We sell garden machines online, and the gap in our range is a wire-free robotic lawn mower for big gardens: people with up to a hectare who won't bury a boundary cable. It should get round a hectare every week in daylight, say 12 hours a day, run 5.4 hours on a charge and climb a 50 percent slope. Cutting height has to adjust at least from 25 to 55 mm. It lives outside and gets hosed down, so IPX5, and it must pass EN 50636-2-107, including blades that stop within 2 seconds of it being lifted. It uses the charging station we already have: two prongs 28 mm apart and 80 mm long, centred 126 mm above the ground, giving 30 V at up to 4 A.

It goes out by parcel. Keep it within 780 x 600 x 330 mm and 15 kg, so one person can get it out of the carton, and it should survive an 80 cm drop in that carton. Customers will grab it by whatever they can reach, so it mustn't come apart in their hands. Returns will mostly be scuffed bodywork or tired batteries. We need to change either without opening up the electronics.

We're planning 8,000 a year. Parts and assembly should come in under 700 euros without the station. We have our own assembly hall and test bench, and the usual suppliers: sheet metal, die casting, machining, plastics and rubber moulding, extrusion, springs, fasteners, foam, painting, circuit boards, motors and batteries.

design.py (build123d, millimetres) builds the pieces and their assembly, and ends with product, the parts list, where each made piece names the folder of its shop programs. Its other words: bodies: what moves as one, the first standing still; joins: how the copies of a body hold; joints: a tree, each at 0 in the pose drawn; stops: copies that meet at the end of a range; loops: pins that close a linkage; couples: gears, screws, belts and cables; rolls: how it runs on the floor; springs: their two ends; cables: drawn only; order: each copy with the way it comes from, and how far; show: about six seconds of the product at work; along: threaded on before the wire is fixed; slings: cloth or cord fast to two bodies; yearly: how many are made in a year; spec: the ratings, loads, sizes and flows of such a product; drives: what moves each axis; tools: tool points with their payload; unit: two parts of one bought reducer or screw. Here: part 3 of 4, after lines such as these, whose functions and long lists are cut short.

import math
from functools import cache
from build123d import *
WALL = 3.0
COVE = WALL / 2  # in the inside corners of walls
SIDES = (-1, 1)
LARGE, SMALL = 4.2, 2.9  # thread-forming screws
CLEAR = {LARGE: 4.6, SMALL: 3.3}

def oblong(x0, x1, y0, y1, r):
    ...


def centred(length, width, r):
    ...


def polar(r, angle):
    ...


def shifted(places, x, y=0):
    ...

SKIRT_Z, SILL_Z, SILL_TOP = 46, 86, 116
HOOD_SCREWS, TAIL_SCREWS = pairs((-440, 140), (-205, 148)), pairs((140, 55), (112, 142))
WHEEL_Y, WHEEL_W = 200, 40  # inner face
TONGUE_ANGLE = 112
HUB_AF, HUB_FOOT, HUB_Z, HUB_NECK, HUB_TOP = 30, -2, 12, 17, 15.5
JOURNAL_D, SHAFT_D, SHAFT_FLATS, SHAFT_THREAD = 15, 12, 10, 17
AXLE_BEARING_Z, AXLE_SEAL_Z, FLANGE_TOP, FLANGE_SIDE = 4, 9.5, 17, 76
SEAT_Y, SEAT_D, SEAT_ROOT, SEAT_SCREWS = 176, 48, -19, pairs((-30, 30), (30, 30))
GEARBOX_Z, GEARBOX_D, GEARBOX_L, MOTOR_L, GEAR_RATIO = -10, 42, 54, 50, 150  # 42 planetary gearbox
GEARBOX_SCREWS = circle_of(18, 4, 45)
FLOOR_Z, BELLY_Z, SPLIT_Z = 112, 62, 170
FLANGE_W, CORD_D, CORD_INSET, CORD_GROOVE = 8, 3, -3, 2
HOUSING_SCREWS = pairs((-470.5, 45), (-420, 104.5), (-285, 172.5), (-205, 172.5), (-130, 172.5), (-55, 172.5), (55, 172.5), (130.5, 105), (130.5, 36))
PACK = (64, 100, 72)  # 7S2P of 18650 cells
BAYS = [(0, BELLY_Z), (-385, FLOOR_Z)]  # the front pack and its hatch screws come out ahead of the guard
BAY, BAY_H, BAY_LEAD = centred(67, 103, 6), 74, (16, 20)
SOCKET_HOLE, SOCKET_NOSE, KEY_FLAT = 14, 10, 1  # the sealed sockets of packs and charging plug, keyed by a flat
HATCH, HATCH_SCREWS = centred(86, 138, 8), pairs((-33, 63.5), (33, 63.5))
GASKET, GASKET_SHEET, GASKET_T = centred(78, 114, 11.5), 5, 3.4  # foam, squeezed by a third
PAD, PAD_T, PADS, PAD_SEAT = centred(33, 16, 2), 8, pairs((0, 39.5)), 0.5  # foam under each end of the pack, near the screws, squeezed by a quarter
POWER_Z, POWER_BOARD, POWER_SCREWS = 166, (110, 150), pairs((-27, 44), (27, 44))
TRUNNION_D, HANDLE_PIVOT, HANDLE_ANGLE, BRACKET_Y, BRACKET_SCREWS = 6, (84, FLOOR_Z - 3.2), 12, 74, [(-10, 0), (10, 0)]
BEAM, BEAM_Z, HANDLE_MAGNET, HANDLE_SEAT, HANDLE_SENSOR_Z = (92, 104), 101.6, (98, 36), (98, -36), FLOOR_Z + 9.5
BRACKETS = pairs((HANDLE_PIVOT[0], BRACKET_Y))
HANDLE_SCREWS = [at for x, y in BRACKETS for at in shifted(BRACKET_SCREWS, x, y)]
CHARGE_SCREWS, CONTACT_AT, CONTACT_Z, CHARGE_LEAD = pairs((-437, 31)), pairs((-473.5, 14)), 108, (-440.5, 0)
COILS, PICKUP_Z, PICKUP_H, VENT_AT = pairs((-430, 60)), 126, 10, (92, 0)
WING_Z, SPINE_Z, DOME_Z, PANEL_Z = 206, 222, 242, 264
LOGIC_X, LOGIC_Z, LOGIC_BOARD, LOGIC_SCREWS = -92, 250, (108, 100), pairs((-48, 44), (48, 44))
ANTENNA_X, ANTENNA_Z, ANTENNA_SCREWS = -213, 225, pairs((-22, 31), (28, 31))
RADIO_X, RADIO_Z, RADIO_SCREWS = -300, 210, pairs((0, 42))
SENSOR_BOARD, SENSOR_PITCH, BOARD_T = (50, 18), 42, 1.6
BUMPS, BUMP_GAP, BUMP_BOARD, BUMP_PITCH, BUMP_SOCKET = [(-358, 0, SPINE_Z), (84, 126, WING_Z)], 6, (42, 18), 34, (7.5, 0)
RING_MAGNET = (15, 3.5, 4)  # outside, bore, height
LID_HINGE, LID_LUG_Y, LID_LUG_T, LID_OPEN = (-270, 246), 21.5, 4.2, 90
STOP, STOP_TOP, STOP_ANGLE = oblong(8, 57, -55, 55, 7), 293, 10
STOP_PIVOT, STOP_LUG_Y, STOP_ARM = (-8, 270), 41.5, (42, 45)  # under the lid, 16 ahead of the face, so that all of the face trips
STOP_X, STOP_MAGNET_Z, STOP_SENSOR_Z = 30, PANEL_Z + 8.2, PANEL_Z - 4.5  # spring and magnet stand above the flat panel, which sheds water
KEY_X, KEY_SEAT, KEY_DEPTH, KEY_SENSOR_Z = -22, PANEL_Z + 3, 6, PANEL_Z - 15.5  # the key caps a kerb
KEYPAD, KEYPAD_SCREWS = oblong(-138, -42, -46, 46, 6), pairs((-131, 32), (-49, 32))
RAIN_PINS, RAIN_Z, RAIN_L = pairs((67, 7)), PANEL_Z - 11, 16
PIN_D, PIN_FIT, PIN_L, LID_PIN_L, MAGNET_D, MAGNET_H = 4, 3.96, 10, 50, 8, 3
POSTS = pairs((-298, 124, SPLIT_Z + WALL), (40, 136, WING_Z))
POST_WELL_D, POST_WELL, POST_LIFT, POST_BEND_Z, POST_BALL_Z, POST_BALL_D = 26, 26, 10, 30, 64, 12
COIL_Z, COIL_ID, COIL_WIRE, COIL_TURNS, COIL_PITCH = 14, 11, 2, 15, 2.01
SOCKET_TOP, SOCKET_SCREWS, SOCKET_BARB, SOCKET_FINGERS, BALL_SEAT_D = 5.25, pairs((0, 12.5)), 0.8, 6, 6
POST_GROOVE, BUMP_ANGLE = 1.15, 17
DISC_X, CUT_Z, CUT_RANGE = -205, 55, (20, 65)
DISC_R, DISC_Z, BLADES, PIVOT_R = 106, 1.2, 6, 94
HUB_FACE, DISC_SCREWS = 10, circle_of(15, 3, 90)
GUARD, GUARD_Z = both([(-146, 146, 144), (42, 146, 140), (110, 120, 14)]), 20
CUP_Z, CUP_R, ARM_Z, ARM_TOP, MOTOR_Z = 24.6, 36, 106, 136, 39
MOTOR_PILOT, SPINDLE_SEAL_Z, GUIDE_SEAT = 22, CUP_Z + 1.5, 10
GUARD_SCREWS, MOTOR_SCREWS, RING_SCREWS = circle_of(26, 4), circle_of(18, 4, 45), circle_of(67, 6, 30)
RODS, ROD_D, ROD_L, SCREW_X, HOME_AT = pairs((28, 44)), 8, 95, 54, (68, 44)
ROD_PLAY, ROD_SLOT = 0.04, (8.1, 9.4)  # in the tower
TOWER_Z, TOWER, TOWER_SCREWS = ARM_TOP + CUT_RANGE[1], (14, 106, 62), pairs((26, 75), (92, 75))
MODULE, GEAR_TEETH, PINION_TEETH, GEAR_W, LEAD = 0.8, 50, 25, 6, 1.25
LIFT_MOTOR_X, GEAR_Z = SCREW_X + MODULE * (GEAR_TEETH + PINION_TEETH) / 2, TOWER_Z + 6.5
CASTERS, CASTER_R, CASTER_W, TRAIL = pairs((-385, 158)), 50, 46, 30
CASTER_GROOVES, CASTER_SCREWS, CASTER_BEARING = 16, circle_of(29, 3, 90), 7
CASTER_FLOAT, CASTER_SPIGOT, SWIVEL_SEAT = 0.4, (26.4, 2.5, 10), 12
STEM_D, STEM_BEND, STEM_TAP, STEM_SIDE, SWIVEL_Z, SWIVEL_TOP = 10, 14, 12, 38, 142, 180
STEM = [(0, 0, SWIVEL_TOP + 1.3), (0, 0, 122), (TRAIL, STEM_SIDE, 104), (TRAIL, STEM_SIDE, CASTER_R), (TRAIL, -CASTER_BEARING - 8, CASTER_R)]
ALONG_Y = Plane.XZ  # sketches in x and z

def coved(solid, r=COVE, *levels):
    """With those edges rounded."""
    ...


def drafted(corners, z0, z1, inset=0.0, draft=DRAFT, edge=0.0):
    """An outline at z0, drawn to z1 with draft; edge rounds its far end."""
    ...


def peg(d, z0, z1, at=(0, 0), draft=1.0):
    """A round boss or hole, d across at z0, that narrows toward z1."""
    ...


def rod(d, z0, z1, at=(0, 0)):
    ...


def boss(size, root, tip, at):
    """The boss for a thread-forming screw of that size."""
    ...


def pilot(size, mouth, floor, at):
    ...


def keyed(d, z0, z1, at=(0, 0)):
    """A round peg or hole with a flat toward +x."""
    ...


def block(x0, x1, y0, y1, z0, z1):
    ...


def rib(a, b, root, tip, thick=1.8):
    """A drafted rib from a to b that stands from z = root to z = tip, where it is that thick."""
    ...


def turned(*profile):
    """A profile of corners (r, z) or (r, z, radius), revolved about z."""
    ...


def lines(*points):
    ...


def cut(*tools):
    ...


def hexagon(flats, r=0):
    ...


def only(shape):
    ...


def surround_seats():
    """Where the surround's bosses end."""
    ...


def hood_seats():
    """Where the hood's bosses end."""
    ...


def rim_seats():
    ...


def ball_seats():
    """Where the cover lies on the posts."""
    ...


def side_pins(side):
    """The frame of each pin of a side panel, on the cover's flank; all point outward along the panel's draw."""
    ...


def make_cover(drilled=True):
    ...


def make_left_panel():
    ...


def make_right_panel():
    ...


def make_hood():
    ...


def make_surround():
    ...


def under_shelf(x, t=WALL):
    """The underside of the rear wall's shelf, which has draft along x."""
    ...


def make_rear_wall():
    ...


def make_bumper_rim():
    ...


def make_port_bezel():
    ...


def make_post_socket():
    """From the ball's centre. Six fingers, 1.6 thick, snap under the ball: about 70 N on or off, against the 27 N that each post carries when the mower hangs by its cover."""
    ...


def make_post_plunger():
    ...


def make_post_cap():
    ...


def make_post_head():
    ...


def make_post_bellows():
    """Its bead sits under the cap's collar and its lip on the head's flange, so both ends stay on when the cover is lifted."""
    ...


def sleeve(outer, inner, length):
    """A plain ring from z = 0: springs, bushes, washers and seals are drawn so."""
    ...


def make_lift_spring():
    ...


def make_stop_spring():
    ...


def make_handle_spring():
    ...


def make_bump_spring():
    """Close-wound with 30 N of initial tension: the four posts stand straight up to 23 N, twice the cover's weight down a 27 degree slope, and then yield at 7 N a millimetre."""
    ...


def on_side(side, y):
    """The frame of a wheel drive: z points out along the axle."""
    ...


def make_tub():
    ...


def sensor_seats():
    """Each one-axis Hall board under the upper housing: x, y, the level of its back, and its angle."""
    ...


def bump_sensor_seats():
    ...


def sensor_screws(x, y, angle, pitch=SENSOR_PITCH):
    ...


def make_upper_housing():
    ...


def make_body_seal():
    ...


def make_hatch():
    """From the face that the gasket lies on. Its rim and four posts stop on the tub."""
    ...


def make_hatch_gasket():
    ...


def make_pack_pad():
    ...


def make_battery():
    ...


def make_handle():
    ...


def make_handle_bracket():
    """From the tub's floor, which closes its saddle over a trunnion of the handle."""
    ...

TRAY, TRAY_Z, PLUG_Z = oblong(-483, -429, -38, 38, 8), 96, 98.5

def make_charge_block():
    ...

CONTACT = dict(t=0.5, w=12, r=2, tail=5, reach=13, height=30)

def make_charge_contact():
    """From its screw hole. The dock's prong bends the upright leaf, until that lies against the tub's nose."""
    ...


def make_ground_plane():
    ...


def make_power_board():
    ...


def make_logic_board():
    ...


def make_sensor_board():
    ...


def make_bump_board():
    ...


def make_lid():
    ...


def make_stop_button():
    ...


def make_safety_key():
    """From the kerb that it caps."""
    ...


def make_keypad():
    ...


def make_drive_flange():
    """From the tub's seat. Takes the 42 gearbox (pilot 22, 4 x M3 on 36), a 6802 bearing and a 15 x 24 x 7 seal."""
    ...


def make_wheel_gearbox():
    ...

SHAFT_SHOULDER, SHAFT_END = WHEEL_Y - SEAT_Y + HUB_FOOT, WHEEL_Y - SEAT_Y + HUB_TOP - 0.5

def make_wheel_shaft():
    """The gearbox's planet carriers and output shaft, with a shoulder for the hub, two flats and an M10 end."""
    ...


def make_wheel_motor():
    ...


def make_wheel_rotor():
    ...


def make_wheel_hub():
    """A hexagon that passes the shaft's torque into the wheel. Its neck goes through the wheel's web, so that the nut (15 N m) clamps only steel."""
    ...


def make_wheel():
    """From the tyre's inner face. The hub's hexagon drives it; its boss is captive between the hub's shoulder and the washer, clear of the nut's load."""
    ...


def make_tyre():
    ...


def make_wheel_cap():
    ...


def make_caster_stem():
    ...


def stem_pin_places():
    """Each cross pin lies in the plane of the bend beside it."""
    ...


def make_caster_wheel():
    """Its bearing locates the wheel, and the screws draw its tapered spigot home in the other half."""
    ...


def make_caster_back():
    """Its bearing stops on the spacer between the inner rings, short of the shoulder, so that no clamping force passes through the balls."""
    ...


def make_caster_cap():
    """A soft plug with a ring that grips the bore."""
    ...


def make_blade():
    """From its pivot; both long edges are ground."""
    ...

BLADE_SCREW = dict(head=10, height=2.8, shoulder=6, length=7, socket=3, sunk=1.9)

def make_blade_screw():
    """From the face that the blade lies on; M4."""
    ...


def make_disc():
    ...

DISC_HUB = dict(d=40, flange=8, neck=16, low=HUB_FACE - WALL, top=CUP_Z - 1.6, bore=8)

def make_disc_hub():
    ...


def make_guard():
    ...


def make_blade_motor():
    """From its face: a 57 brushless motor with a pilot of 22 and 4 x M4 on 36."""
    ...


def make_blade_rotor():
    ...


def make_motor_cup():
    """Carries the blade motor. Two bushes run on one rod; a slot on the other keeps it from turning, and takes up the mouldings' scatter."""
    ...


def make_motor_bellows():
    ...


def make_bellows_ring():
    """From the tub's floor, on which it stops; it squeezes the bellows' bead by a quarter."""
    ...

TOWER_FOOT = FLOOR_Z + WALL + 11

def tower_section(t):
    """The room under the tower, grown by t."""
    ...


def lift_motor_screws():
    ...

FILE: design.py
def make_tower():
    """A round socket locates it on one guide rod; a slot on the other keeps it from turning, and takes up the mouldings' scatter."""
    x0, x1, y = TOWER
    top, rod_top = TOWER_Z + WALL, FLOOR_Z + WALL + ROD_L
    plate = tower_section(WALL) & drafted(oblong(x0, x1, -82, 82, 5), TOWER_FOOT - 1, top + 1, -1.5, 1)
    with BuildPart() as bridge:
        add(coved(only(plate.fuse(*(peg(14, TOWER_Z + 11.5, TOWER_Z, at, -1) for at in RODS))), COVE, top))
        add([boss(SMALL, TOWER_Z, top + 7, at) for at in sensor_screws(*HOME_AT, 0)])
        add([rib((x, side * y), (x, side * 80), TOWER_FOOT + 1, TOWER_FOOT + 26) for x in (40, 78) for side in SIDES])
        cut(tower_section(0))
        cut(rod(ROD_D + ROD_PLAY, TOWER_Z, rod_top, RODS[0]), Pos(*RODS[1]) * drafted(centred(*ROD_SLOT, ROD_SLOT[0] / 2), TOWER_Z, rod_top, draft=0))
        cut(rod(7.96, TOWER_Z, top, (SCREW_X, 0)), rod(7.1, TOWER_Z, top, (LIFT_MOTOR_X, 0)))
        cut(*(rod(3.4, TOWER_Z, top, at) for at in lift_motor_screws()), *(rod(CLEAR[LARGE], TOWER_FOOT, TOWER_FOOT + WALL, at) for at in TOWER_SCREWS), *(pilot(SMALL, top + 7, TOWER_Z + 1.4, at) for at in sensor_screws(*HOME_AT, 0)))
    return only(bridge.part)


# The lead screw's steps from its foot: diameter, and the level where each ends. M8 between the journals
SCREW_FOOT = FLOOR_Z + WALL + 1
SCREW_STEPS = [(5.96, FLOOR_Z + WALL + 7), (8, TOWER_Z - 1.6), (5.96, GEAR_Z), (5, GEAR_Z + GEAR_W + 1)]


def make_lead_screw():
    with BuildPart() as screw:
        for (d, end), start in zip(SCREW_STEPS, [SCREW_FOOT] + [z for _, z in SCREW_STEPS]):
            add(rod(d, start, end))
        rims = screw.edges().filter_by(GeomType.CIRCLE).sort_by(Axis.Z)
        chamfer([rims[0], rims[-1]], 0.5)
    return screw.part


LIFT_NUT = dict(flange=16, height=2, body=12, length=14)


def make_lift_nut():
    """From the face that the motor cup rests on; M8."""
    flange, height, body, length = LIFT_NUT.values()
    with BuildPart() as nut:
        add(turned((4, -height), (flange / 2, -height), (flange / 2, 0), (body / 2, 0), (body / 2, length - 0.5), (body / 2 - 0.5, length), (4, length)))
    return nut.part

def spur(teeth, backlash=0.24):
    """The outline of an involute gear of 20 degrees, with a tooth on +x."""
    pitch = MODULE * teeth / 2
    base, root, tip = pitch * math.cos(math.radians(20)), pitch - 1.25 * MODULE, pitch + MODULE
    involute = lambda r: math.degrees(math.tan(a := math.acos(min(base / r, 1))) - a)
    half = lambda r: 90 / teeth - math.degrees(backlash / 4 / pitch) + involute(pitch) - involute(r)
    edges = []
    for k in range(teeth):
        at = lambda r, way, turn=360 * k / teeth: Vector(polar(r, turn + way * half(r)))
        edges += [Edge.make_three_point_arc(at(root, -1), at(pitch, -1), at(tip, -1)), *lines(at(tip, -1), at(tip, 1)), Edge.make_three_point_arc(at(tip, 1), at(pitch, 1), at(root, 1)), *lines(at(root, 1), at(root, -1, 360 * (k + 1) / teeth))]
    return Face(Wire(edges))


def make_lift_gear():
    with BuildPart() as gear:
        extrude(spur(GEAR_TEETH), amount=GEAR_W, dir=(0, 0, 1))
        cut(turned((5, GEAR_W), (5.1, 2.5), (16.4, 2.5), (16.5, GEAR_W)), rod(4.92, 0, GEAR_W))
    return gear.part


def d_shaft(d, z0, z1):
    return rod(d, z0, z1).cut(block(d / 2 - 0.5, d, -d, d, z0, z1))


def make_lift_pinion():
    with BuildPart() as pinion:
        extrude(spur(PINION_TEETH), amount=GEAR_W, dir=(0, 0, 1))
        cut(turned((4.2, GEAR_W), (4.3, 2.5), (6.9, 2.5), (7, GEAR_W)), d_shaft(4.1, 0, GEAR_W))
    return pinion.part


def make_lift_motor():
    """From its face: a 25 gearmotor with 2 x M3 at 17, and its encoder."""
    with BuildPart() as motor:
        add(turned((2.05, 2.5), (3.5, 2.5), (3.5, 0), (12.5, 0), (12.5, -23), (12.2, -23), (12.2, -54), (10, -54), (10, -62), (0, -62), (0, -8), (2.05, -8)))
        cut(*(rod(3, 0, -6, (0, y)) for _, y in lift_motor_screws()))
    return motor.part


def make_lift_shaft():
    with BuildPart() as shaft:
        add([rod(4, -7.9, GEAR_Z - TOWER_Z), d_shaft(4, GEAR_Z - TOWER_Z, GEAR_Z - TOWER_Z + GEAR_W)])
    return shaft.part


# ================================================================ standard parts, to their sizes
def tapping(d, length):
    r, h = {LARGE: (4, 3.5), SMALL: (2.75, 2.4)}[d]
    return turned((0, -length), (0.1 * d, -length), (d / 2, 0.8 * d - length), (d / 2, 0), (r, 0), (r, 0.58 * h), (0.65 * r, h), (0, h)).cut(block(-0.55 * r, 0.55 * r, -0.1 * d, 0.1 * d, 0.46 * h, h), block(-0.1 * d, 0.1 * d, -0.55 * r, 0.55 * r, 0.46 * h, h))


def socket_screw(d, length, button=False):
    r, h = (0.95 * d, 0.55 * d) if button else ({3: 2.75, 4: 3.5}[d], d)
    head = [(r, 0.15 * h), (0.9 * r, 0.4 * h), (0.42 * r, h)] if button else [(r, 0.9 * h), (0.9 * r, h)]
    return turned((0, -length), (0.39 * d, -length), (d / 2, 0.12 * d - length), (d / 2, 0), (r, 0), *head, (0, h)).cut(drafted(hexagon(0.62 * d if button else 0.78 * d), h, 0.45 * h, draft=0))


def dowel(d, length):
    c = d / 10
    return turned((0, 0), (d / 2 - c, 0), (d / 2, c), (d / 2, length - c), (d / 2 - c, length), (0, length))


def flanged_bush(bore, outer, length, flange):
    """A plain polymer bush; its flange, 1 thick, lies below z = 0."""
    return turned((bore / 2 + 0.03, -1), (flange / 2, -1), (flange / 2, 0), (outer / 2, 0), (outer / 2, length - 0.4), (outer / 2 - 0.4, length), (bore / 2 + 0.03, length))


def lock_nut(d):
    flats, body, height = {3: (5.5, 2.4, 4), 10: (16, 8.4, 11.4)}[d]
    return drafted(hexagon(flats), 0, body, draft=0).fuse(peg(0.94 * flats, body, height, draft=14 if d == 3 else 20)).cut(rod(d, 0, height))


def charge_plug():
    """From the charge block's floor."""
    top = FLOOR_Z - 2.1 - PLUG_Z
    return keyed(SOCKET_HOLE, 0, top).cut(keyed(SOCKET_NOSE + 0.1, top, top - 6.2))


def sealed_socket():
    """From the underside of the wall that it snaps into; its flange is squeezed by 0.3, and neck and nose have a flat."""
    neck, nose = SOCKET_HOLE / 2, SOCKET_NOSE / 2
    body = turned((0, -8), (nose - 0.8, -8), (nose, -7), (nose, -2), (neck + 1.5, -2), (neck + 1.5, 0.3), (neck + 0.1, 0.3), (neck + 0.1, WALL), (neck + 0.8, WALL), (neck - 0.4, 2 * WALL), (0, 2 * WALL))
    return body.cut(block(nose - KEY_FLAT, 9, -9, 9, -8, -2), block(neck + 0.1 - KEY_FLAT, 9, -9, 9, 0.3, 2 * WALL))


def push_on_clip():
    """For a pin of 4: a ring with six sprung teeth, below z = 0."""
    return turned((5.5, 0), (3.6, 0), (1.95, -0.9), (1.95, -1.2), (3.7, -0.3), (5.5, -0.3)).cut(*(Rot(0, 0, a) * block(-3.4, 3.4, -0.25, 0.25, -2, 1) for a in (0, 60, 120)))


def vent_plug():
    return turned((0, -5), (7, -5), (8, -4), (8, 0), (6.2, 0), (6.2, WALL), (6.8, WALL), (5.6, 7), (0, 7))


def radio_antenna():
    return block(-8, 8, -48, 48, 0, 1).cut(*(rod(CLEAR[SMALL], 0, 1, at) for at in RADIO_SCREWS))


# ================================================================ where things stand
# Seals, gaskets, pads and other soft parts are drawn at their free size, into what squeezes them.
FLIP = Rot(180, 0, 0)  # turns a screw's shank upward, or a board's parts downward
CUTTER, LIFT = Pos(DISC_X, 0, CUT_Z), Pos(DISC_X, 0, 0)
DRIVES = [on_side(side, SEAT_Y).location for side in SIDES]
WHEELS = [on_side(side, WHEEL_Y).location for side in SIDES]
TURNED = Rot(0, 0, TONGUE_ANGLE)
MOTOR_FACE = Pos(0, 0, GEARBOX_Z - GEARBOX_L)
POST_SEATS = [Pos(*p) for p in POSTS]
STEMS = [Pos(x, y, 0) for x, y in CASTERS]
# A caster wheel's z points away from the stem's leg.
ROLLERS = [place * Pos(TRAIL, 0, CASTER_R) * ALONG_Y.location for place in STEMS]
BLADE_SEATS = [CUTTER * Rot(0, 0, 360 * k / BLADES) * Pos(PIVOT_R, 0) for k in range(BLADES)]
SENSORS = [Pos(x, y, z) * Rot(0, 0, angle) * FLIP for x, y, z, angle in sensor_seats()] + [LIFT * Pos(*HOME_AT, TOWER_Z + WALL + 7), Pos(*HANDLE_MAGNET, HANDLE_SENSOR_Z) * Rot(0, 0, 90)]
BUMP_SENSORS = [Pos(x, y, z) * Rot(0, 0, -angle) * FLIP for x, y, z, angle in bump_sensor_seats()]
POWER, LOGIC = Pos(0, 0, POWER_Z), Pos(LOGIC_X, 0, LOGIC_Z) * FLIP
PACK_Z = BAY_H - PACK[2]


def spots(places, z, frame=Location(), turn=Location()):
    return [frame * Pos(x, y, z) * turn for x, y in places]


def along_y(pivot, y):
    """A pin that starts at y and points toward the middle."""
    return Plane((pivot[0], y, pivot[1]), z_dir=(0, -y, 0)).location


if __name__ == "__main__":
    large, long_large, small, long_small = tapping(LARGE, 13), tapping(LARGE, 19), tapping(SMALL, 9.5), tapping(SMALL, 13)
    magnet, stop_pin, m5_screw, m5_washer = rod(MAGNET_D, 0, MAGNET_H), dowel(PIN_D, PIN_L), socket_screw(5, 10, True), sleeve(10, 5.3, 1)
    flange, gearbox, shaft, motor, rotor = make_drive_flange(), make_wheel_gearbox(), make_wheel_shaft(), make_wheel_motor(), make_wheel_rotor()
    hub, wheel, tyre, wheel_cap = make_wheel_hub(), make_wheel(), make_tyre(), make_wheel_cap()
    stem, caster_wheel, caster_back, caster_cap = make_caster_stem(), make_caster_wheel(), make_caster_back(), make_caster_cap()
    plunger, post_cap, post_head, post_bellows, post_socket = make_post_plunger(), make_post_cap(), make_post_head(), make_post_bellows(), make_post_socket()
    lift_spring, bump_spring, blade, blade_screw, sensor = make_lift_spring(), make_bump_spring(), make_blade(), make_blade_screw(), make_sensor_board()
    battery, pad, gasket, hatch, contact = make_battery(), make_pack_pad(), make_hatch_gasket(), make_hatch(), make_charge_contact()
    axle_outer, axle_inner, axle_seal, flange_ring = sleeve(24, 18.3, 5), sleeve(17.9, JOURNAL_D, 5), sleeve(24.25, JOURNAL_D, 7), Solid.make_torus(25.3, 1)  # 6802; seal 15 x 24 x 7
    caster_outer, caster_inner, shim, cross_pin = sleeve(26, 15.5, 8), sleeve(15.1, 10, 8), sleeve(16, 10.1, 2), dowel(3, 16)  # 6000
    swivel_bush, screw_bush, guide_bush = flanged_bush(STEM_D, SWIVEL_SEAT + 0.04, 9, 18), flanged_bush(6, 8, 3, 12), sleeve(GUIDE_SEAT + 0.04, 8.04, 10)  # with their bores as pressed in
    m3_long, m3_short, m4_long, m4_short = socket_screw(3, 10), socket_screw(3, 8, True), socket_screw(4, 20), socket_screw(4, 10, True)
    insert, guide_rod, wheel_washer, wheel_nut, end_washer = rod(5, 0, -8).cut(rod(4, 0, -8)), dowel(ROD_D, ROD_L), sleeve(30, 10.5, 2.5), lock_nut(10), sleeve(15, 5.3, 1.2)
    medium, coil_screw, pickup, socket, race = tapping(LARGE, 16), tapping(SMALL, 19), sleeve(14, 3.3, PICKUP_H), sealed_socket(), CASTER_BEARING
    electrode, electrode_nut = socket_screw(3, RAIN_L), lock_nut(3)
    bracket, bump_board, ring_magnet, post_ring, clip, spacer = make_handle_bracket(), make_bump_board(), sleeve(*RING_MAGNET), Solid.make_torus(14.25, 0.75), push_on_clip(), sleeve(14, 10.1, 2 * race)
    assembly = Compound(children=[
        Location() * make_tub(),  # Tub-1
        Location() * make_upper_housing(),  # Upper housing-1
        Pos(0, 0, SPLIT_Z - CORD_GROOVE + CORD_D / 2) * make_body_seal(),  # Body seal-1
        *[p * large for p in spots(HOUSING_SCREWS, SPLIT_Z + WALL)],  # Housing screw
        Location() * make_handle(),  # Handle-1
        Pos(*HANDLE_MAGNET, BEAM_Z) * ring_magnet,  # Handle magnet-1
        Pos(*HANDLE_MAGNET, BEAM_Z + RING_MAGNET[2]) * long_small,  # Handle magnet screw-1
        Pos(*HANDLE_SEAT, BEAM_Z) * make_handle_spring(),  # Handle spring-1
        *[p * bracket for p in spots(BRACKETS, FLOOR_Z)],  # Handle bracket
        *[p * large for p in spots(HANDLE_SCREWS, FLOOR_Z - WALL, turn=FLIP)],  # Handle screw
        Pos(*VENT_AT, FLOOR_Z) * vent_plug(),  # Vent-1
        *[Pos(x + BAY_LEAD[0], BAY_LEAD[1], z + BAY_H) * socket for x, z in BAYS],  # Pack socket
        *[Pos(x, 0, z + PACK_Z) * battery for x, z in BAYS],  # Battery pack
        *[p * pad for x, z in BAYS for p in spots(shifted(PADS, x), z - GASKET_T - PAD_SEAT)],  # Pack pad
        *[Pos(x, 0, z - GASKET_T) * gasket for x, z in BAYS],  # Hatch gasket
        *[Pos(x, 0, z - GASKET_T) * hatch for x, z in BAYS],  # Hatch
        *[p * medium for x, z in BAYS for p in spots(shifted(HATCH_SCREWS, x), z - GASKET_T - WALL, turn=FLIP)],  # Hatch screw
        Location() * make_charge_block(),  # Charge block-1
        *[p * large for p in spots(CHARGE_SCREWS, FLOOR_Z - WALL, turn=FLIP)],  # Block screw
        *[p * contact for p in spots(CONTACT_AT, CONTACT_Z, turn=Rot(0, 0, 180))],  # Charge contact
        *[p * small for p in spots(CONTACT_AT, CONTACT_Z + CONTACT["t"])],  # Contact screw
        Pos(*CHARGE_LEAD, FLOOR_Z) * socket,  # Charge socket-1
        Pos(*CHARGE_LEAD, PLUG_Z) * charge_plug(),  # Charge plug-1
        *[p * pickup for p in spots(COILS, PICKUP_Z)],  # Pickup coil
        *[p * coil_screw for p in spots(COILS, PICKUP_Z + PICKUP_H)],  # Coil screw
        POWER * make_power_board(),  # Power board-1
        *[p * small for p in spots(POWER_SCREWS, BOARD_T, POWER)],  # Power board screw
        LOGIC * make_logic_board(),  # Logic board-1
        *[p * small for p in spots(LOGIC_SCREWS, BOARD_T, LOGIC)],  # Logic board screw
        *[p * sensor for p in SENSORS],  # Sensor board
        *[p * small for board in SENSORS for p in spots(sensor_screws(0, 0, 0), BOARD_T, board)],  # Sensor screw
        *[p * bump_board for p in BUMP_SENSORS],  # Bump board
        *[p * small for board in BUMP_SENSORS for p in spots(sensor_screws(0, 0, 0, BUMP_PITCH), BOARD_T, board)],  # Bump board screw
        Pos(ANTENNA_X, 0, ANTENNA_Z - 1) * make_ground_plane(),  # Ground plane-1
        Pos(ANTENNA_X - 2, 0, ANTENNA_Z) * drafted(centred(50, 50, 8), 0, 12, edge=2),  # Satellite antenna-1
        Pos(RADIO_X, 0, RADIO_Z - 1) * radio_antenna(),  # Radio antenna-1
        *[p * small for p in spots(shifted(ANTENNA_SCREWS, ANTENNA_X), ANTENNA_Z - 1, turn=FLIP) + spots(shifted(RADIO_SCREWS, RADIO_X), RADIO_Z - 1, turn=FLIP)],  # Antenna screw
        *[p * electrode for p in spots(RAIN_PINS, PANEL_Z)],  # Rain electrode
        *[p * electrode_nut for p in spots(RAIN_PINS, RAIN_Z, turn=FLIP)],  # Electrode nut
        Pos(0, 0, PANEL_Z) * make_keypad(),  # Keypad-1
        *[p * small for p in spots(KEYPAD_SCREWS, PANEL_Z + 2)],  # Keypad screw
        Pos(KEY_X, 0, KEY_SEAT) * make_safety_key(),  # Safety key-1
        Pos(KEY_X, 0, KEY_SEAT - KEY_DEPTH) * magnet,  # Key magnet-1
        Location() * make_lid(),  # Lid-1
        along_y(LID_HINGE, -LID_PIN_L / 2) * dowel(PIN_D, LID_PIN_L),  # Lid pin-1
        Location() * make_stop_button(),  # Stop button-1
        *[along_y(STOP_PIVOT, side * (STOP_LUG_Y + 3.3)) * stop_pin for side in SIDES],  # Stop pin
        Pos(STOP_X, 0, PANEL_Z) * make_stop_spring(),  # Stop spring-1
        Pos(STOP_X, 0, STOP_MAGNET_Z) * magnet,  # Stop magnet-1
        *[d * flange for d in DRIVES],  # Drive flange
        *[d * Pos(0, 0, 0.5) * flange_ring for d in DRIVES],  # Flange seal
        *[p * medium for d in DRIVES for p in spots(SEAT_SCREWS, 3.5, d)],  # Flange screw
        *[d * gearbox for d in DRIVES],  # Wheel gearbox
        *[d * TURNED * shaft for d in DRIVES],  # Wheel shaft
        *[d * MOTOR_FACE * motor for d in DRIVES],  # Wheel motor
        *[d * MOTOR_FACE * rotor for d in DRIVES],  # Wheel rotor
        *[p * m3_long for d in DRIVES for p in spots(GEARBOX_SCREWS, GEARBOX_Z + 3.5, d)],  # Gearbox screw
        *[d * Pos(0, 0, AXLE_BEARING_Z) * axle_outer for d in DRIVES],  # Axle bearing outer
        *[d * Pos(0, 0, AXLE_BEARING_Z) * axle_inner for d in DRIVES],  # Axle bearing inner
        *[d * Pos(0, 0, AXLE_SEAL_Z) * axle_seal for d in DRIVES],  # Axle seal
        *[w * TURNED * Pos(0, 0, HUB_FOOT) * hub for w in WHEELS],  # Wheel hub
        *[w * TURNED * wheel for w in WHEELS],  # Wheel
        *[w * tyre for w in WHEELS],  # Tyre
        *[w * Pos(0, 0, HUB_TOP) * wheel_washer for w in WHEELS],  # Wheel washer
        *[w * Pos(0, 0, HUB_TOP + 2.5) * wheel_nut for w in WHEELS],  # Wheel nut
        *[w * TURNED * wheel_cap for w in WHEELS],  # Wheel cap
        *[s * stem for s in STEMS],  # Caster stem
        *[s * p * swivel_bush for s in STEMS for p in (Pos(0, 0, SWIVEL_Z), Pos(0, 0, SWIVEL_TOP) * FLIP)],  # Swivel bush
        *[s * p * Pos(0, 0, -8) * cross_pin for s in STEMS for p in stem_pin_places()],  # Stem pin
        *[p * shim for s, r in zip(STEMS, ROLLERS) for p in (s * Pos(0, 0, SWIVEL_Z - 3), r * Pos(0, 0, -race - 10))],  # Stem shim
        *[p * end_washer for s, r in zip(STEMS, ROLLERS) for p in (s * Pos(*STEM[0]), r * Pos(0, 0, race + 8))],  # Stem washer
        *[p * Pos(0, 0, 1.2) * m5_screw for s, r in zip(STEMS, ROLLERS) for p in (s * Pos(*STEM[0]), r * Pos(0, 0, race + 8))],  # Stem screw
        *[r * Pos(0, 0, z) * caster_outer for r in ROLLERS for z in (-race - 8, race)],  # Caster bearing outer
        *[r * Pos(0, 0, z) * caster_inner for r in ROLLERS for z in (-race - 8, race)],  # Caster bearing inner
        *[r * Pos(0, 0, -race) * spacer for r in ROLLERS],  # Caster spacer
        *[r * caster_wheel for r in ROLLERS],  # Caster wheel
        *[r * Rot(0, 180, 0) * caster_back for r in ROLLERS],  # Caster back
        *[p * long_small for r in ROLLERS for p in spots(CASTER_SCREWS, 3, r)],  # Caster screw
        *[r * caster_cap for r in ROLLERS],  # Caster cap
        *[p * guide_rod for p in spots(RODS, FLOOR_Z + WALL, LIFT)],  # Guide rod
        LIFT * make_tower(),  # Tower-1
        *[p * large for p in spots(TOWER_SCREWS, TOWER_FOOT + WALL, LIFT)],  # Tower screw
        LIFT * Pos(SCREW_X, 0) * make_lead_screw(),  # Lead screw-1
        *[LIFT * Pos(SCREW_X, 0) * p * screw_bush for p in (Pos(0, 0, FLOOR_Z + WALL + 6) * FLIP, Pos(0, 0, TOWER_Z))],  # Screw bush
        LIFT * Pos(SCREW_X, 0, GEAR_Z) * make_lift_gear(),  # Lift gear-1
        LIFT * Pos(LIFT_MOTOR_X, 0, GEAR_Z) * make_lift_pinion(),  # Lift pinion-1
        LIFT * Pos(LIFT_MOTOR_X, 0, TOWER_Z) * make_lift_motor(),  # Lift motor-1
        LIFT * Pos(LIFT_MOTOR_X, 0, TOWER_Z) * make_lift_shaft(),  # Lift motor shaft-1
        *[p * m3_short for p in spots(lift_motor_screws(), TOWER_Z + WALL, LIFT)],  # Lift motor screw
        CUTTER * make_motor_cup(),  # Motor cup-1
        *[CUTTER * Pos(*RODS[0], z) * guide_bush for z in (ARM_Z, ARM_TOP - 10)],  # Guide bush
        CUTTER * Pos(SCREW_X, 0, ARM_Z) * make_lift_nut(),  # Lift nut-1
        CUTTER * Pos(*HOME_AT, ARM_TOP - 1 - MAGNET_H) * magnet,  # Home magnet-1
        CUTTER * Pos(0, 0, MOTOR_Z) * FLIP * make_blade_motor(),  # Blade motor-1
        CUTTER * Pos(0, 0, MOTOR_Z) * FLIP * make_blade_rotor(),  # Blade rotor-1
        *[p * m4_long for p in spots(MOTOR_SCREWS, CUP_Z, CUTTER, FLIP)],  # Motor screw
        CUTTER * Pos(0, 0, SPINDLE_SEAL_Z) * sleeve(19.25, 10, 5),  # Spindle seal-1
        CUTTER * make_motor_bellows(),  # Motor bellows-1
        Pos(DISC_X, 0, FLOOR_Z) * make_bellows_ring(),  # Bellows ring-1
        *[p * long_small for p in spots(RING_SCREWS, FLOOR_Z - 4, LIFT, FLIP)],  # Ring screw
        CUTTER * make_guard(),  # Guard-1
        *[p * large for p in spots(GUARD_SCREWS, GUARD_Z, CUTTER, FLIP)],  # Guard screw
        CUTTER * make_disc_hub(),  # Disc hub-1
        CUTTER * Pos(0, -13.4, HUB_FACE + 4) * ALONG_Y.location * rod(4, 0, -10),  # Hub set screw-1
        CUTTER * Pos(0, 0, DISC_HUB["low"] - 1) * m5_washer,  # Hub washer-1
        CUTTER * Pos(0, 0, DISC_HUB["low"] - 1) * FLIP * m5_screw,  # Hub screw-1
        CUTTER * make_disc(),  # Disc-1
        *[p * m4_short for p in spots(DISC_SCREWS, HUB_FACE - WALL, CUTTER, FLIP)],  # Disc screw
        *[b * Pos(0, 0, DISC_Z) * FLIP * insert for b in BLADE_SEATS],  # Disc insert
        *[b * blade for b in BLADE_SEATS],  # Blade
        *[b * blade_screw for b in BLADE_SEATS],  # Blade screw
        *[p * plunger for p in POST_SEATS],  # Post plunger
        *[p * Pos(0, 0, -POST_WELL) * magnet for p in POST_SEATS],  # Post magnet
        *[p * Pos(0, 0, 3 - POST_WELL) * lift_spring for p in POST_SEATS],  # Lift spring
        *[p * Pos(0, 0, POST_GROOVE - 0.75) * post_ring for p in POST_SEATS],  # Post seal
        *[p * post_cap for p in POST_SEATS],  # Post cap
        *[p * long_small for post in POST_SEATS for p in spots(sensor_screws(0, 0, 0), 3, post)],  # Post screw
        *[p * Pos(0, 0, COIL_Z) * bump_spring for p in POST_SEATS],  # Bump spring
        *[p * post_head for p in POST_SEATS],  # Post head
        *[p * post_bellows for p in POST_SEATS],  # Post bellows
        *[p * Pos(0, 0, POST_BALL_Z) * post_socket for p in POST_SEATS],  # Post socket
        *[p * small for x, y, z in ball_seats() for p in spots(shifted(SOCKET_SCREWS, x, y), z + WALL)],  # Socket screw
        Location() * make_cover(),  # Cover-1
        *[Pos(x, y, z + BUMP_GAP) * ring_magnet for x, y, z in BUMPS],  # Bump magnet
        *[Pos(x, y, z + BUMP_GAP) * FLIP * long_small for x, y, z in BUMPS],  # Magnet screw
        side_pins(-1)[0].location * make_left_panel(),  # Left panel-1
        side_pins(1)[0].location * make_right_panel(),  # Right panel-1
        *[pin.location * Pos(0, 0, -WALL - 0.25) * clip for side in SIDES for pin in side_pins(side)],  # Panel clip
        Location() * make_hood(),  # Hood-1
        *[Pos(x, y, z - WALL) * FLIP * large for x, y, z in hood_seats()[:len(HOOD_SCREWS)]],  # Hood screw
        Location() * make_surround(),  # Surround-1
        *[Pos(x, y, z - WALL) * FLIP * long_small for x, y, z in surround_seats()],  # Surround screw
        Location() * make_rear_wall(),  # Rear wall-1
        *[Pos(x, y, under_shelf(x)) * FLIP * long_large for x, y in TAIL_SCREWS],  # Rear wall screw
        Location() * make_bumper_rim(),  # Bumper rim-1
        *[p * large for p in spots(rim_seats(), SKIRT_Z - WALL, turn=FLIP)],  # Rim screw
        Location() * make_port_bezel(),  # Port bezel-1
    ])


# ================================================================ the product
GREY, DARK, BLACK, YELLOW, RED = "#55524d plastic", "#2b2c2e plastic", "#1b1b1d plastic", "#f7a800 plastic", "#d0231f plastic"
UP, DOWN, BACK = [0, 0, 1], [0, 0, -1], [1, 0, 0]
WHEEL_UNIT = "brushless gear motor 42, 24 V 45 W, Hall sensors, planetary gearbox 150:1, 15 N m"
BLADE_UNIT = "brushless motor 57, 24 V 75 W 2400 rpm, Hall sensors, sealed ball bearings"
LIFT_UNIT = "DC gear motor 25, 24 V 3 W 200 rpm 0.1 N m, with encoder"


def made(name, material, finish, **more):
    return {name: {"folder": name.lower().replace(" ", "_"), "material": material, "finish": finish, **more}}


def bought(what, *names, **more):
    return {name: {"bought": what, **more} for name in names}


def thread(male, d, pitch, start, end):
    return {"male": male, "d": d, "pitch": pitch, "from": list(start), "to": list(end)}


def sealing_screw(name, d, pitch, length):
    return bought(f"stainless socket screw M{d} x {length} with an O-ring under its head", name, material="stainless steel 304", finish="stainless steel", threads=[thread(True, d, pitch, (0, 0, 0), (0, 0, -length))])


def copies(name, *numbers):
    """Copies by number; one number with a minus counts from 1."""
    return [f"{name}-{k}" for k in (range(1, 1 - numbers[0]) if numbers[0] < 0 else numbers)]


def share(name, each, k):
    """The copies that belong to unit k, when every unit has so many."""
    return copies(name, *range(each * (k - 1) + 1, each * k + 1))


def put(what, way=None, travel=30, **more):
    return {"put": what.split(", ") if isinstance(what, str) else what, **({"from": list(way), "travel": travel} if way else {}), **more}


def group(name, *steps):
    return {"group": name, "steps": list(steps)}


def point(frame, *local):
    return [round(v, 2) for v in (frame * Pos(*local)).position]


rotor_end = MOTOR_Z - DISC_HUB["low"] - 0.3
pieces = {
    **made("Cover", "PP", GREY), **made("Hood", "PP", YELLOW), **made("Surround", "ASA", "#6c6d6f plastic"), **made("Rear wall", "PP", GREY),
    **made("Bumper rim", "PP", GREY), **made("Port bezel", "PP", DARK), **made("Tub", "PP-GF30", DARK), **made("Upper housing", "PP-GF30", BLACK),
    **made("Left panel", "ASA", GREY), **made("Right panel", "ASA", GREY), **made("Handle bracket", "PA6-GF30", BLACK), **made("Handle spring", "stainless steel 304", "stainless steel"),
    **made("Handle", "PP-GF30", DARK), **made("Hatch", "PP-GF30", DARK), **made("Hatch gasket", "foam", "black foam"), **made("Pack pad", "foam", "black foam"),
    **made("Charge block", "PA6-GF30", BLACK), **made("Charge contact", "phosphor bronze", "nickel"), **made("Ground plane", "galvanised steel DX51D", "zinc steel"),
    **made("Power board", "FR4", "green"), **made("Logic board", "FR4", "green"), **made("Sensor board", "FR4", "green"), **made("Bump board", "FR4", "green"),
    **made("Lid", "PC", "#12171c plastic"), **made("Stop button", "ASA", RED), **made("Stop spring", "stainless steel 304", "stainless steel"), **made("Safety key", "ASA", RED),
    **made("Drive flange", "PA6-GF30", BLACK), **made("Wheel hub", "sintered stainless steel", "stainless steel"), **made("Wheel", "PP", DARK), **made("Tyre", "TPE", "black rubber"), **made("Wheel cap", "ASA", "#242426 plastic"),
    **made("Caster stem", "stainless steel 304", "stainless steel", threads=[thread(False, 5, 0.8, STEM[0], (0, 0, STEM[0][2] - STEM_TAP)), thread(False, 5, 0.8, STEM[-1], (TRAIL, STEM[-1][1] + STEM_TAP, CASTER_R))]),
    **made("Caster wheel", "PP", DARK), **made("Caster back", "PP", DARK), **made("Caster cap", "TPE", DARK),
    **made("Tower", "PA6-GF30", BLACK), **made("Motor cup", "PA6-GF30", BLACK), **made("Lift gear", "acetal (POM)", "white plastic"), **made("Lift pinion", "PA6", "#d9d2bd plastic"),
    **made("Lead screw", "stainless steel 304", "stainless steel", threads=[thread(True, 8, LEAD, (0, 0, SCREW_STEPS[0][1]), (0, 0, SCREW_STEPS[1][1]))]),
    **made("Lift nut", "brass C360", "brass", threads=[thread(False, 8, LEAD, (0, 0, -LIFT_NUT["height"]), (0, 0, LIFT_NUT["length"]))]),
    **made("Motor bellows", "rubber EPDM", "black rubber"), **made("Bellows ring", "PA6-GF30", BLACK), **made("Guard", "PP-GF30", DARK), **made("Disc", "PA6-GF30", BLACK), **made("Disc hub", "aluminium 6061-T6", "aluminium"),
    **made("Blade", "stainless steel 420", "stainless steel"), **made("Blade screw", "stainless steel 304", "stainless steel", threads=[thread(True, 4, 0.7, (0, 0, DISC_Z), (0, 0, DISC_Z + BLADE_SCREW["length"]))]),
    **made("Post plunger", "PA6", "white plastic"), **made("Post cap", "acetal (POM)", BLACK), **made("Post head", "acetal (POM)", "white plastic"), **made("Post socket", "acetal (POM)", BLACK, flexible=True),
    **made("Post bellows", "rubber EPDM", "black rubber"), **made("Lift spring", "stainless steel 304", "stainless steel"), **made("Bump spring", "stainless spring steel 301", "stainless steel", flexible=True),
    **bought(WHEEL_UNIT, "Wheel gearbox", material="steel", finish="blackened steel", grams=270, threads=[thread(False, 3, 0.5, (*at, GEARBOX_Z), (*at, GEARBOX_Z - 9)) for at in GEARBOX_SCREWS]),
    **bought(WHEEL_UNIT, "Wheel shaft", material="steel", finish="steel", grams=170, threads=[thread(True, 10, 1.5, (0, 0, SHAFT_END), (0, 0, SHAFT_END + SHAFT_THREAD))]),

    **bought(WHEEL_UNIT, "Wheel motor", material="steel", finish="zinc steel", grams=280), **bought(WHEEL_UNIT, "Wheel rotor", material="steel", finish="steel", grams=80),
    **bought(BLADE_UNIT, "Blade motor", material="steel", finish="aluminium", grams=520, threads=[thread(False, 4, 0.7, (*at, 0), (*at, -8)) for at in MOTOR_SCREWS]),
    **bought(BLADE_UNIT, "Blade rotor", material="steel", finish="steel", grams=200, threads=[thread(False, 5, 0.8, (0, 0, rotor_end), (0, 0, rotor_end - 12))]),
    **bought(LIFT_UNIT, "Lift motor", material="steel", finish="zinc steel", grams=100, threads=[thread(False, 3, 0.5, (0, y, 0), (0, y, -6)) for _, y in lift_motor_screws()]),
    **bought(LIFT_UNIT, "Lift motor shaft", material="steel", finish="steel"),
    **bought("lithium-ion battery pack 25.2 V 7 Ah, 7S2P, with protection board and thermistor", "Battery pack", material="ABS", finish="#2456a8 plastic", grams=800),
    **bought("active multi-band GNSS patch antenna 50 x 50 x 12, self-adhesive", "Satellite antenna", material="ABS", finish="#e6e0d0 plastic", grams=70),
    **bought("4G board antenna 96 x 16", "Radio antenna", material="FR4", finish="black plastic", grams=4),
    **bought("sealed membrane keypad, 6 keys with lamps, on a gasketed plate", "Keypad", material="PC", finish="#8a8d90 plastic", grams=24),
    **bought("ferrite pickup coil 14 x 10, bore 3.3, 10 mH", "Pickup coil", material="steel", finish="black plastic", grams=7),
    **bought("EPDM push-in vent for a hole of 12, with membrane, IP67", "Vent", material="rubber EPDM", finish="black rubber", grams=2),
    **bought("sealed keyed blind-mate socket, 2 poles, 8 A, in a rubber mount for a D-hole of 14, with lead and plug", "Charge socket", material="rubber EPDM", finish="black rubber", grams=5),
    **bought("rubber-moulded keyed plug, 2 poles, 8 A, with two leads and ring tags", "Charge plug", material="rubber EPDM", finish="black rubber", grams=4),
    **bought("floating keyed blind-mate socket, 6 poles, 15 A, in a rubber mount for a D-hole of 14", "Pack socket", material="rubber EPDM", finish="black rubber", grams=6),
    **bought("O-ring 27 x 1.5 EPDM", "Post seal", material="rubber EPDM", finish="black rubber"),
    **bought("stainless push-on clip for a pin of 4", "Panel clip", material="stainless spring steel 301", finish="stainless steel", flexible=True),
    **bought("closed-cell EPDM foam cord 3, spliced to a ring", "Body seal", material="foam", finish="black foam"),
    **bought("O-ring 48 x 2 EPDM", "Flange seal", material="rubber EPDM", finish="black rubber"),
    **bought("radial shaft seal 15 x 24 x 7 NBR", "Axle seal", material="rubber NBR", finish="black rubber"),
    **bought("radial shaft seal 10 x 19 x 5 NBR", "Spindle seal", material="rubber NBR", finish="black rubber"),
    **bought("BEARING 6802", "Axle bearing outer", "Axle bearing inner"), **bought("BEARING 6000 2RS", "Caster bearing outer", "Caster bearing inner", material="steel", finish="steel"),
    **bought("polymer flanged bush 10 x 12 x 10", "Swivel bush", material="acetal (POM)", finish="#8d8d85 plastic"),
    **bought("polymer flanged bush 6 x 8 x 4", "Screw bush", material="acetal (POM)", finish="#8d8d85 plastic"),
    **bought("wrapped steel bush with PTFE lining 8 x 10 x 10", "Guide bush", material="steel", finish="zinc steel"),
    **bought("hardened and ground stainless shaft 8 h6 x 95", "Guide rod", material="stainless steel 420", finish="steel"),
    **bought("stainless spring pin ISO 8752 3 x 16", "Stem pin", material="stainless steel 304", finish="stainless steel"),
    **bought("stainless spacer washer 10 x 16 x 2", "Stem shim", material="stainless steel 304", finish="stainless steel"),
    **bought("stainless spacer sleeve 10 x 14 x 14", "Caster spacer", material="stainless steel 304", finish="stainless steel"),
    **bought("stainless washer ISO 7093 10.5 x 30 x 2.5", "Wheel washer", material="stainless steel 304", finish="stainless steel"),
    **bought("stainless washer ISO 7093 5.3 x 15 x 1.2", "Stem washer", material="stainless steel 304", finish="stainless steel"),
    **bought("TAPPING 4.2x13", "Housing screw", "Handle screw", "Block screw", "Tower screw", "Guard screw", "Hood screw", "Rim screw", finish="stainless steel"),
    **bought("TAPPING 4.2x16", "Flange screw", "Hatch screw", finish="stainless steel"), **bought("TAPPING 4.2x19", "Rear wall screw", finish="stainless steel"),
    **bought("TAPPING 2.9x9.5", "Contact screw", "Power board screw", "Logic board screw", "Sensor screw", "Bump board screw", "Antenna screw", "Keypad screw", "Socket screw", finish="stainless steel"),
    **bought("TAPPING 2.9x13", "Caster screw", "Ring screw", "Post screw", "Surround screw", "Magnet screw", "Handle magnet screw", finish="stainless steel"), **bought("TAPPING 2.9x19", "Coil screw", finish="stainless steel"),
    # Machine screws come with a locking patch. Those that pass through the sealed housing have an O-ring under the head.
    **sealing_screw("Gearbox screw", 3, 0.5, 10), **sealing_screw("Motor screw", 4, 0.7, 20), **sealing_screw("Rain electrode", 3, 0.5, RAIN_L),
    **bought("ISO10511 M3", "Electrode nut", finish="stainless steel"), **bought("ISO7380 M3x8", "Lift motor screw"),
    **bought("ISO7380 M4x10", "Disc screw", finish="stainless steel"), **bought("ISO7380 M5x10", "Stem screw", "Hub screw", finish="stainless steel"), **bought("ISO4026 M4x10", "Hub set screw", finish="stainless steel"),
    **bought("ISO7089 M5", "Hub washer", finish="stainless steel"), **bought("ISO7040 M10", "Wheel nut", finish="stainless steel"), **bought("INSERT M4x8", "Disc insert"),
    **bought(f"stainless knurled pin 4 x {LID_PIN_L}", "Lid pin", material="stainless steel 304", finish="stainless steel"), **bought(f"stainless half-knurled pin 4 x {PIN_L}", "Stop pin", material="stainless steel 304", finish="stainless steel"),
    **bought("MAGNET 8x3", "Key magnet", "Stop magnet", "Home magnet", "Post magnet"), **bought("epoxy-coated neodymium ring magnet 15 x 3.5 x 4", "Bump magnet", "Handle magnet", material="steel", finish="black paint"),
}

HANDS = {1: "left", 2: "right"}
FOUR, SIX = range(1, 5), range(1, BLADES + 1)
bodies = {
    "chassis": ["Tub-1"],
    **{f"{hand} wheel": [f"{name}-{k}" for name in ("Wheel shaft", "Axle bearing inner", "Wheel hub", "Wheel", "Tyre", "Wheel washer", "Wheel nut", "Wheel cap")] for k, hand in HANDS.items()},
    **{f"{hand} rotor": [f"Wheel rotor-{k}"] for k, hand in HANDS.items()},
    **{f"{hand} swivel": [f"Caster stem-{k}", f"Caster spacer-{k}", *(c for name in ("Stem pin", "Stem shim", "Stem washer", "Stem screw", "Caster bearing inner") for c in share(name, 2, k))] for k, hand in HANDS.items()},
    **{f"{hand} caster": [f"Caster wheel-{k}", f"Caster back-{k}", f"Caster cap-{k}", *share("Caster screw", 3, k), *share("Caster bearing outer", 2, k)] for k, hand in HANDS.items()},
    "carriage": ["Motor cup-1", "Lift nut-1", "Home magnet-1", "Blade motor-1", "Spindle seal-1", "Guard-1", *copies("Guide bush", -2), *copies("Motor screw", -4), *copies("Guard screw", -4)],
    "lead screw": ["Lead screw-1", "Lift gear-1"],
    "lift pinion": ["Lift motor shaft-1", "Lift pinion-1"],
    "disc": ["Blade rotor-1", "Disc hub-1", "Hub set screw-1", "Hub washer-1", "Hub screw-1", "Disc-1", *copies("Disc screw", -3), *copies("Disc insert", *SIX), *copies("Blade screw", *SIX)],
    **{f"blade {k}": [f"Blade-{k}"] for k in SIX},
    "plungers": [*copies("Post plunger", -4), *copies("Post magnet", -4)],
    **{f"post {k}": [f"Post head-{k}", f"Bump spring-{k}"] for k in FOUR},
    "cover": ["Cover-1", "Hood-1", "Surround-1", "Rear wall-1", "Bumper rim-1", "Port bezel-1", "Left panel-1", "Right panel-1", *copies("Panel clip", -6), *copies("Bump magnet", -2), *copies("Magnet screw", -2),
              *copies("Post socket", -4), *copies("Socket screw", -8), *copies("Hood screw", -4), *copies("Surround screw", -6), *copies("Rear wall screw", -4), *copies("Rim screw", -6)],
    "handle": ["Handle-1", "Handle magnet-1", "Handle magnet screw-1"],
    "lid": ["Lid-1"],
    "stop": ["Stop button-1", "Stop magnet-1"],
    "key": ["Safety key-1", "Key magnet-1"],
}

# Pressed bushes, rods and caster bearings are also shut in by a shoulder, a washer or the tower. The lift nut, the gear's seat and the hinge pins are knurled.
# Each axle bearing is pressed into its flange by the outer ring; the inner ring is bonded to the degreased journal with an anaerobic retaining compound, which is wiped off before the seal goes on.
joins = [
    *(j for k in HANDS for j in (
        [f"Axle bearing outer-{k}", f"Drive flange-{k}", "press"], [f"Axle bearing inner-{k}", f"Wheel shaft-{k}", "glue"], [f"Axle seal-{k}", f"Drive flange-{k}", "press"],
        [f"Tyre-{k}", f"Wheel-{k}", "overmould"], [f"Wheel cap-{k}", f"Wheel-{k}", "snap"], [f"Caster cap-{k}", f"Caster wheel-{k}", "press"],
        [f"Caster bearing outer-{2 * k - 1}", f"Caster back-{k}", "press"], [f"Caster bearing outer-{2 * k}", f"Caster wheel-{k}", "press"],
        *([pin, f"Caster stem-{k}", "press"] for pin in share("Stem pin", 2, k)), *([bush, "Tub-1", "press"] for bush in share("Swivel bush", 2, k)),
        [f"Guide rod-{k}", "Tub-1", "press"], [f"Guide bush-{k}", "Motor cup-1", "press"], [f"Stop pin-{k}", "Upper housing-1", "press"], [f"Pack socket-{k}", "Tub-1", "snap"])),
    *(j for k in FOUR for j in ([f"Post magnet-{k}", f"Post plunger-{k}", "glue"], [f"Bump spring-{k}", f"Post plunger-{k}", "press"], [f"Bump spring-{k}", f"Post head-{k}", "press"],
                                [f"Post bellows-{k}", f"Post cap-{k}", "press"], [f"Post bellows-{k}", f"Post head-{k}", "press"])),
    *([f"Disc insert-{k}", "Disc-1", "press"] for k in SIX),
    ["Screw bush-1", "Tub-1", "press"], ["Screw bush-2", "Tower-1", "press"], ["Lift nut-1", "Motor cup-1", "press"], ["Spindle seal-1", "Motor cup-1", "press"],
    ["Lift gear-1", "Lead screw-1", "press"], ["Lift pinion-1", "Lift motor shaft-1", "glue"], ["Lid pin-1", "Upper housing-1", "press"],
    ["Port bezel-1", "Cover-1", "snap"], ["Charge socket-1", "Tub-1", "snap"], ["Charge plug-1", "Charge block-1", "press"], ["Vent-1", "Tub-1", "snap"],
    *([clip, f"{hand.title()} panel-1", "clamp"] for k, hand in HANDS.items() for clip in share("Panel clip", 3, k)),
    ["Home magnet-1", "Motor cup-1", "glue"], ["Key magnet-1", "Safety key-1", "glue"], ["Stop magnet-1", "Stop button-1", "glue"],
    ["Satellite antenna-1", "Ground plane-1", "glue"],
]


def joint(name, kind, on, at, axis, moves=None, **more):
    return {"name": name, "type": kind, "on": on, "moves": moves or name, "at": list(at), "axis": list(axis), **more}


ACROSS, AXLE = [0, 1, 0], [0, -1, 0]  # the wheels turn positive when it drives forward
BALLS = [point(p, 0, 0, POST_BALL_Z) for p in POST_SEATS]
joints = [
    *(joint(f"{hand} {part}", "hinge", "chassis", point(WHEELS[k - 1], 0, 0, z), AXLE) for k, hand in HANDS.items() for part, z in (("wheel", WHEEL_W / 2), ("rotor", -110))),
    *(joint(f"{hand} swivel", "hinge", "chassis", point(STEMS[k - 1], 0, 0, SPLIT_Z), UP) for k, hand in HANDS.items()),
    *(joint(f"{hand} caster", "hinge", f"{hand} swivel", point(ROLLERS[k - 1], 0, 0, 0), AXLE) for k, hand in HANDS.items()),
    joint("height", "slide", "chassis", point(CUTTER, RODS[0][0], 0, ARM_Z), UP, "carriage", range=[z - CUT_Z for z in CUT_RANGE]),
    joint("lead screw", "hinge", "chassis", point(LIFT, SCREW_X, 0, TOWER_Z), UP),
    joint("lift pinion", "hinge", "chassis", point(LIFT, LIFT_MOTOR_X, 0, TOWER_Z), UP),
    joint("disc", "hinge", "carriage", point(CUTTER, 0, 0, MOTOR_Z), UP),
    *(joint(f"blade {k}", "hinge", "disc", point(BLADE_SEATS[k - 1], 0, 0, 0), UP) for k in SIX),
    joint("cover lift", "slide", "chassis", POSTS[0], UP, "plungers", range=[0, POST_LIFT]),
    # The posts bend every way, so the cover also moves 5 to each side; only fore and aft is jointed
    *(joint("bump" if k == 1 else f"post {k}", "hinge", "plungers", point(POST_SEATS[k - 1], 0, 0, POST_BEND_Z), ACROSS, f"post {k}", range=[-BUMP_ANGLE, BUMP_ANGLE], flexes=f"Bump spring-{k}") for k in FOUR),
    joint("cover", "hinge", "post 1", BALLS[0], ACROSS),
    joint("handle", "hinge", "chassis", (HANDLE_PIVOT[0], 0, HANDLE_PIVOT[1]), AXLE, range=[0, HANDLE_ANGLE]),
    joint("stop", "hinge", "chassis", (STOP_PIVOT[0], 0, STOP_PIVOT[1]), ACROSS, range=[0, STOP_ANGLE]),
    # STOP frees the lid, which is then raised by hand and leans past centre; it has no spring to pop it up
    joint("lid", "hinge", "chassis", (LID_HINGE[0], 0, LID_HINGE[1]), AXLE, range=[0, LID_OPEN], after={"stop": STOP_ANGLE}, holds_by="hand"),
    joint("key", "slide", "chassis", (KEY_X, 0, KEY_SEAT), UP, range=[0, KEY_DEPTH + 2], comes_out=True, holds_by="hand", after={"stop": STOP_ANGLE, "lid": LID_OPEN}),
]


def drive_steps(k):
    out = [0, SIDES[k - 1], 0]
    inward = [0, -out[1], 0]
    return [
        group(f"drive {k}", put(f"Drive flange-{k}"), put([f"{name}-{k}" for name in ("Wheel gearbox", "Wheel shaft", "Wheel motor", "Wheel rotor")], inward, 70), put(share("Gearbox screw", 4, k), out, 70),
              put(f"Axle bearing outer-{k}, Axle bearing inner-{k}", out, 55), put(f"Axle seal-{k}", out, 50), put(f"Flange seal-{k}", inward, 120)),
        # The motor's lead leaves its rear face, and goes through the seat ahead of it.
        put(f"@drive {k}", out, 125), put(share("Flange screw", 4, k), out)]


def wheel_steps(k):
    out = [0, SIDES[k - 1], 0]
    return [put(f"Wheel hub-{k}", out, 40), group(f"wheel {k}", put(f"Wheel-{k}"), put(f"Tyre-{k}", in_place="poured")), put(f"@wheel {k}", out, 50),
            put(f"Wheel washer-{k}", out), put(f"Wheel nut-{k}", out), put(f"Wheel cap-{k}", out)]


def caster_steps(k):
    upper, lower = 2 * k - 1, 2 * k
    return [
        put(f"Swivel bush-{upper}", DOWN, 15), put(f"Swivel bush-{lower}", UP, 15),
        group(f"roller {k}", put(f"Caster back-{k}"), put(f"Caster wheel-{k}", AXLE), put(share("Caster screw", 3, k), AXLE, 40),
              put(f"Caster bearing outer-{lower}, Caster bearing inner-{lower}", AXLE, 20), put(f"Caster spacer-{k}", ACROSS, 35), put(f"Caster bearing outer-{upper}, Caster bearing inner-{upper}", ACROSS, 20)),
        group(f"caster {k}", put(f"Caster stem-{k}"), put(f"Stem pin-{upper}", (-TRAIL, -STEM_SIDE, 0), 20), put(f"Stem pin-{lower}", DOWN, 20), put(f"Stem shim-{upper}", UP, 50), put(f"Stem shim-{lower}", AXLE, 40),
              put(f"@roller {k}", AXLE, 45), put(f"Stem washer-{lower}", AXLE, 15), put(f"Stem screw-{lower}", AXLE, 25), put(f"Caster cap-{k}", AXLE, 15)),
        put(f"@caster {k}", DOWN, 50), put(f"Stem washer-{upper}", UP, 10), put(f"Stem screw-{upper}", UP, 20)]


def panel_steps(k):
    out = side_pins(SIDES[k - 1])[0].z_dir
    return [put(f"{HANDS[k].title()} panel-1", out, 20), put(share("Panel clip", 3, k), -out, 15)]


order = [
    put("Tub-1"), put("Vent-1", DOWN, 15), put("Charge socket-1", DOWN, 10), put(copies("Pack socket", -2), DOWN, 85), put("Sensor board-8", UP, 60), put(share("Sensor screw", 2, 8), UP, 60),
    put("Pickup coil-1, Pickup coil-2, Guide rod-1, Guide rod-2, Screw bush-1", UP, 100), put(copies("Coil screw", -2), UP, 60),
    group("carriage", put("Motor cup-1"), put("Guide bush-1, Lift nut-1", DOWN, 20), put("Guide bush-2, Home magnet-1", UP, 15), put("Spindle seal-1", UP, 115),
          put("Blade motor-1, Blade rotor-1", UP, 130), put(copies("Motor screw", -4), DOWN), put("Lead screw-1", UP, 70)),
    put("@carriage", UP, 150),
    group("tower", put("Tower-1"), put("Screw bush-2", DOWN, 80), put("Lift motor-1, Lift motor shaft-1", DOWN, 90), put(copies("Lift motor screw", -2), UP, 15), put("Lift pinion-1", UP, 10), put("Sensor board-7", UP, 10), put(share("Sensor screw", 2, 7), UP, 15)),
    put("@tower", UP, 100), put(copies("Tower screw", -4), UP, 90), put("Lift gear-1", UP, 15),
    put("Motor bellows-1", DOWN, 70), put("Bellows ring-1", DOWN, 70), put(copies("Ring screw", -6), DOWN, 20),
    *drive_steps(1), *drive_steps(2),
    group("charger", put("Charge block-1"), put(["Charge plug-1", *copies("Charge contact", -2)], UP, 15), put(copies("Contact screw", -2), UP, 15)), put("@charger", DOWN, 35), put(copies("Block screw", -2), DOWN),
    put("Power board-1", UP, 20), put(copies("Power board screw", -4), UP, 15), put("Body seal-1", UP, 15),
    group("top", put("Upper housing-1"), put([*copies("Rain electrode", -2), "Keypad-1"], UP, 20), put(copies("Keypad screw", -4), UP, 15), put(copies("Electrode nut", -2), DOWN, 100),
          group("key", put("Safety key-1"), put("Key magnet-1", DOWN, 10)), put("@key", UP, 20),
          group("antenna", put("Ground plane-1"), put("Satellite antenna-1", UP, 10)), put("@antenna", DOWN, 90), put(["Logic board-1", "Radio antenna-1", *copies("Sensor board", -6), *copies("Bump board", -2)], DOWN, 110),
          put([*copies("Antenna screw", -6), *copies("Logic board screw", -4), *copies("Sensor screw", -12), *copies("Bump board screw", -4)], DOWN, 110),
          put("Stop spring-1", UP, 30), group("stop", put("Stop button-1"), put("Stop magnet-1", DOWN, 10)), put("@stop", UP, 45), put("Stop pin-1", AXLE, 20), put("Stop pin-2", ACROSS, 20),
          put("Lid-1", path=[[-2, 0, 0], [0, 0, 50]]), put("Lid pin-1", AXLE, 120)),
    put("@top", UP, 80), put(copies("Housing screw", -len(HOUSING_SCREWS)), UP, 20),
    *(group(f"plunger {k}", put(f"Post plunger-{k}"), put(f"Post magnet-{k}", DOWN, 10)) for k in FOUR), put([f"@plunger {k}" for k in FOUR], UP, 35),
    *(put(copies(name, -4), UP, 50) for name in ("Lift spring", "Post seal", "Post cap")), put(copies("Post screw", -8), UP, 20), *(put(copies(name, -4), UP, 70) for name in ("Bump spring", "Post head", "Post bellows")),
    group("handle", put("Handle-1"), put("Handle magnet-1", UP, 15), put("Handle magnet screw-1", UP, 15)), put("Handle spring-1", DOWN, 15), put("@handle", DOWN), put(copies("Handle bracket", -2), DOWN, 15), put(copies("Handle screw", -4), DOWN, 20),
    *caster_steps(1), *caster_steps(2), *wheel_steps(1), *wheel_steps(2),
    put("Guard-1", DOWN, 40), put(copies("Guard screw", -4), DOWN, 20), group("hub", put("Disc hub-1"), put("Hub set screw-1", AXLE, 20)), put("@hub", DOWN), put("Hub washer-1", DOWN, 10), put("Hub screw-1", DOWN, 15),
    group("disc", put("Disc-1"), put(copies("Disc insert", *SIX), DOWN, 12)), put("@disc", DOWN), put(copies("Disc screw", -3), DOWN, 20), put(copies("Blade", *SIX), DOWN, 10), put(copies("Blade screw", *SIX), DOWN, 15),
    put(copies("Battery pack", -2), DOWN, 150),
    *(group(f"hatch {k}", put(f"Hatch-{k}"), put([f"Hatch gasket-{k}", *share("Pack pad", 2, k)], UP, 10)) for k in HANDS),
    put("@hatch 1", DOWN, 15), put("@hatch 2", path=[[0, 0, -24], [-12, 0, 0], [0, 0, -80]]), put(copies("Hatch screw", -8), DOWN, 20),
    group("cover", put("Cover-1"), put([*copies("Post socket", -4), *copies("Bump magnet", -2)], DOWN, 220), put(copies("Magnet screw", -2), DOWN, 220), put(copies("Socket screw", -8), UP, 30),
          *panel_steps(1), *panel_steps(2), put("Port bezel-1", [-1, 0, 0], 25), put("Hood-1", UP, 180), put(copies("Hood screw", -4), DOWN, 220),
          put("Surround-1", UP, 40), put(copies("Surround screw", -6), DOWN, 240), put("Rear wall-1", DOWN, 220), put(copies("Rear wall screw", -4), DOWN, 220), put("Bumper rim-1", DOWN, 20), put(copies("Rim screw", -6), DOWN, 20)),
    put("@cover", UP, 270),
]
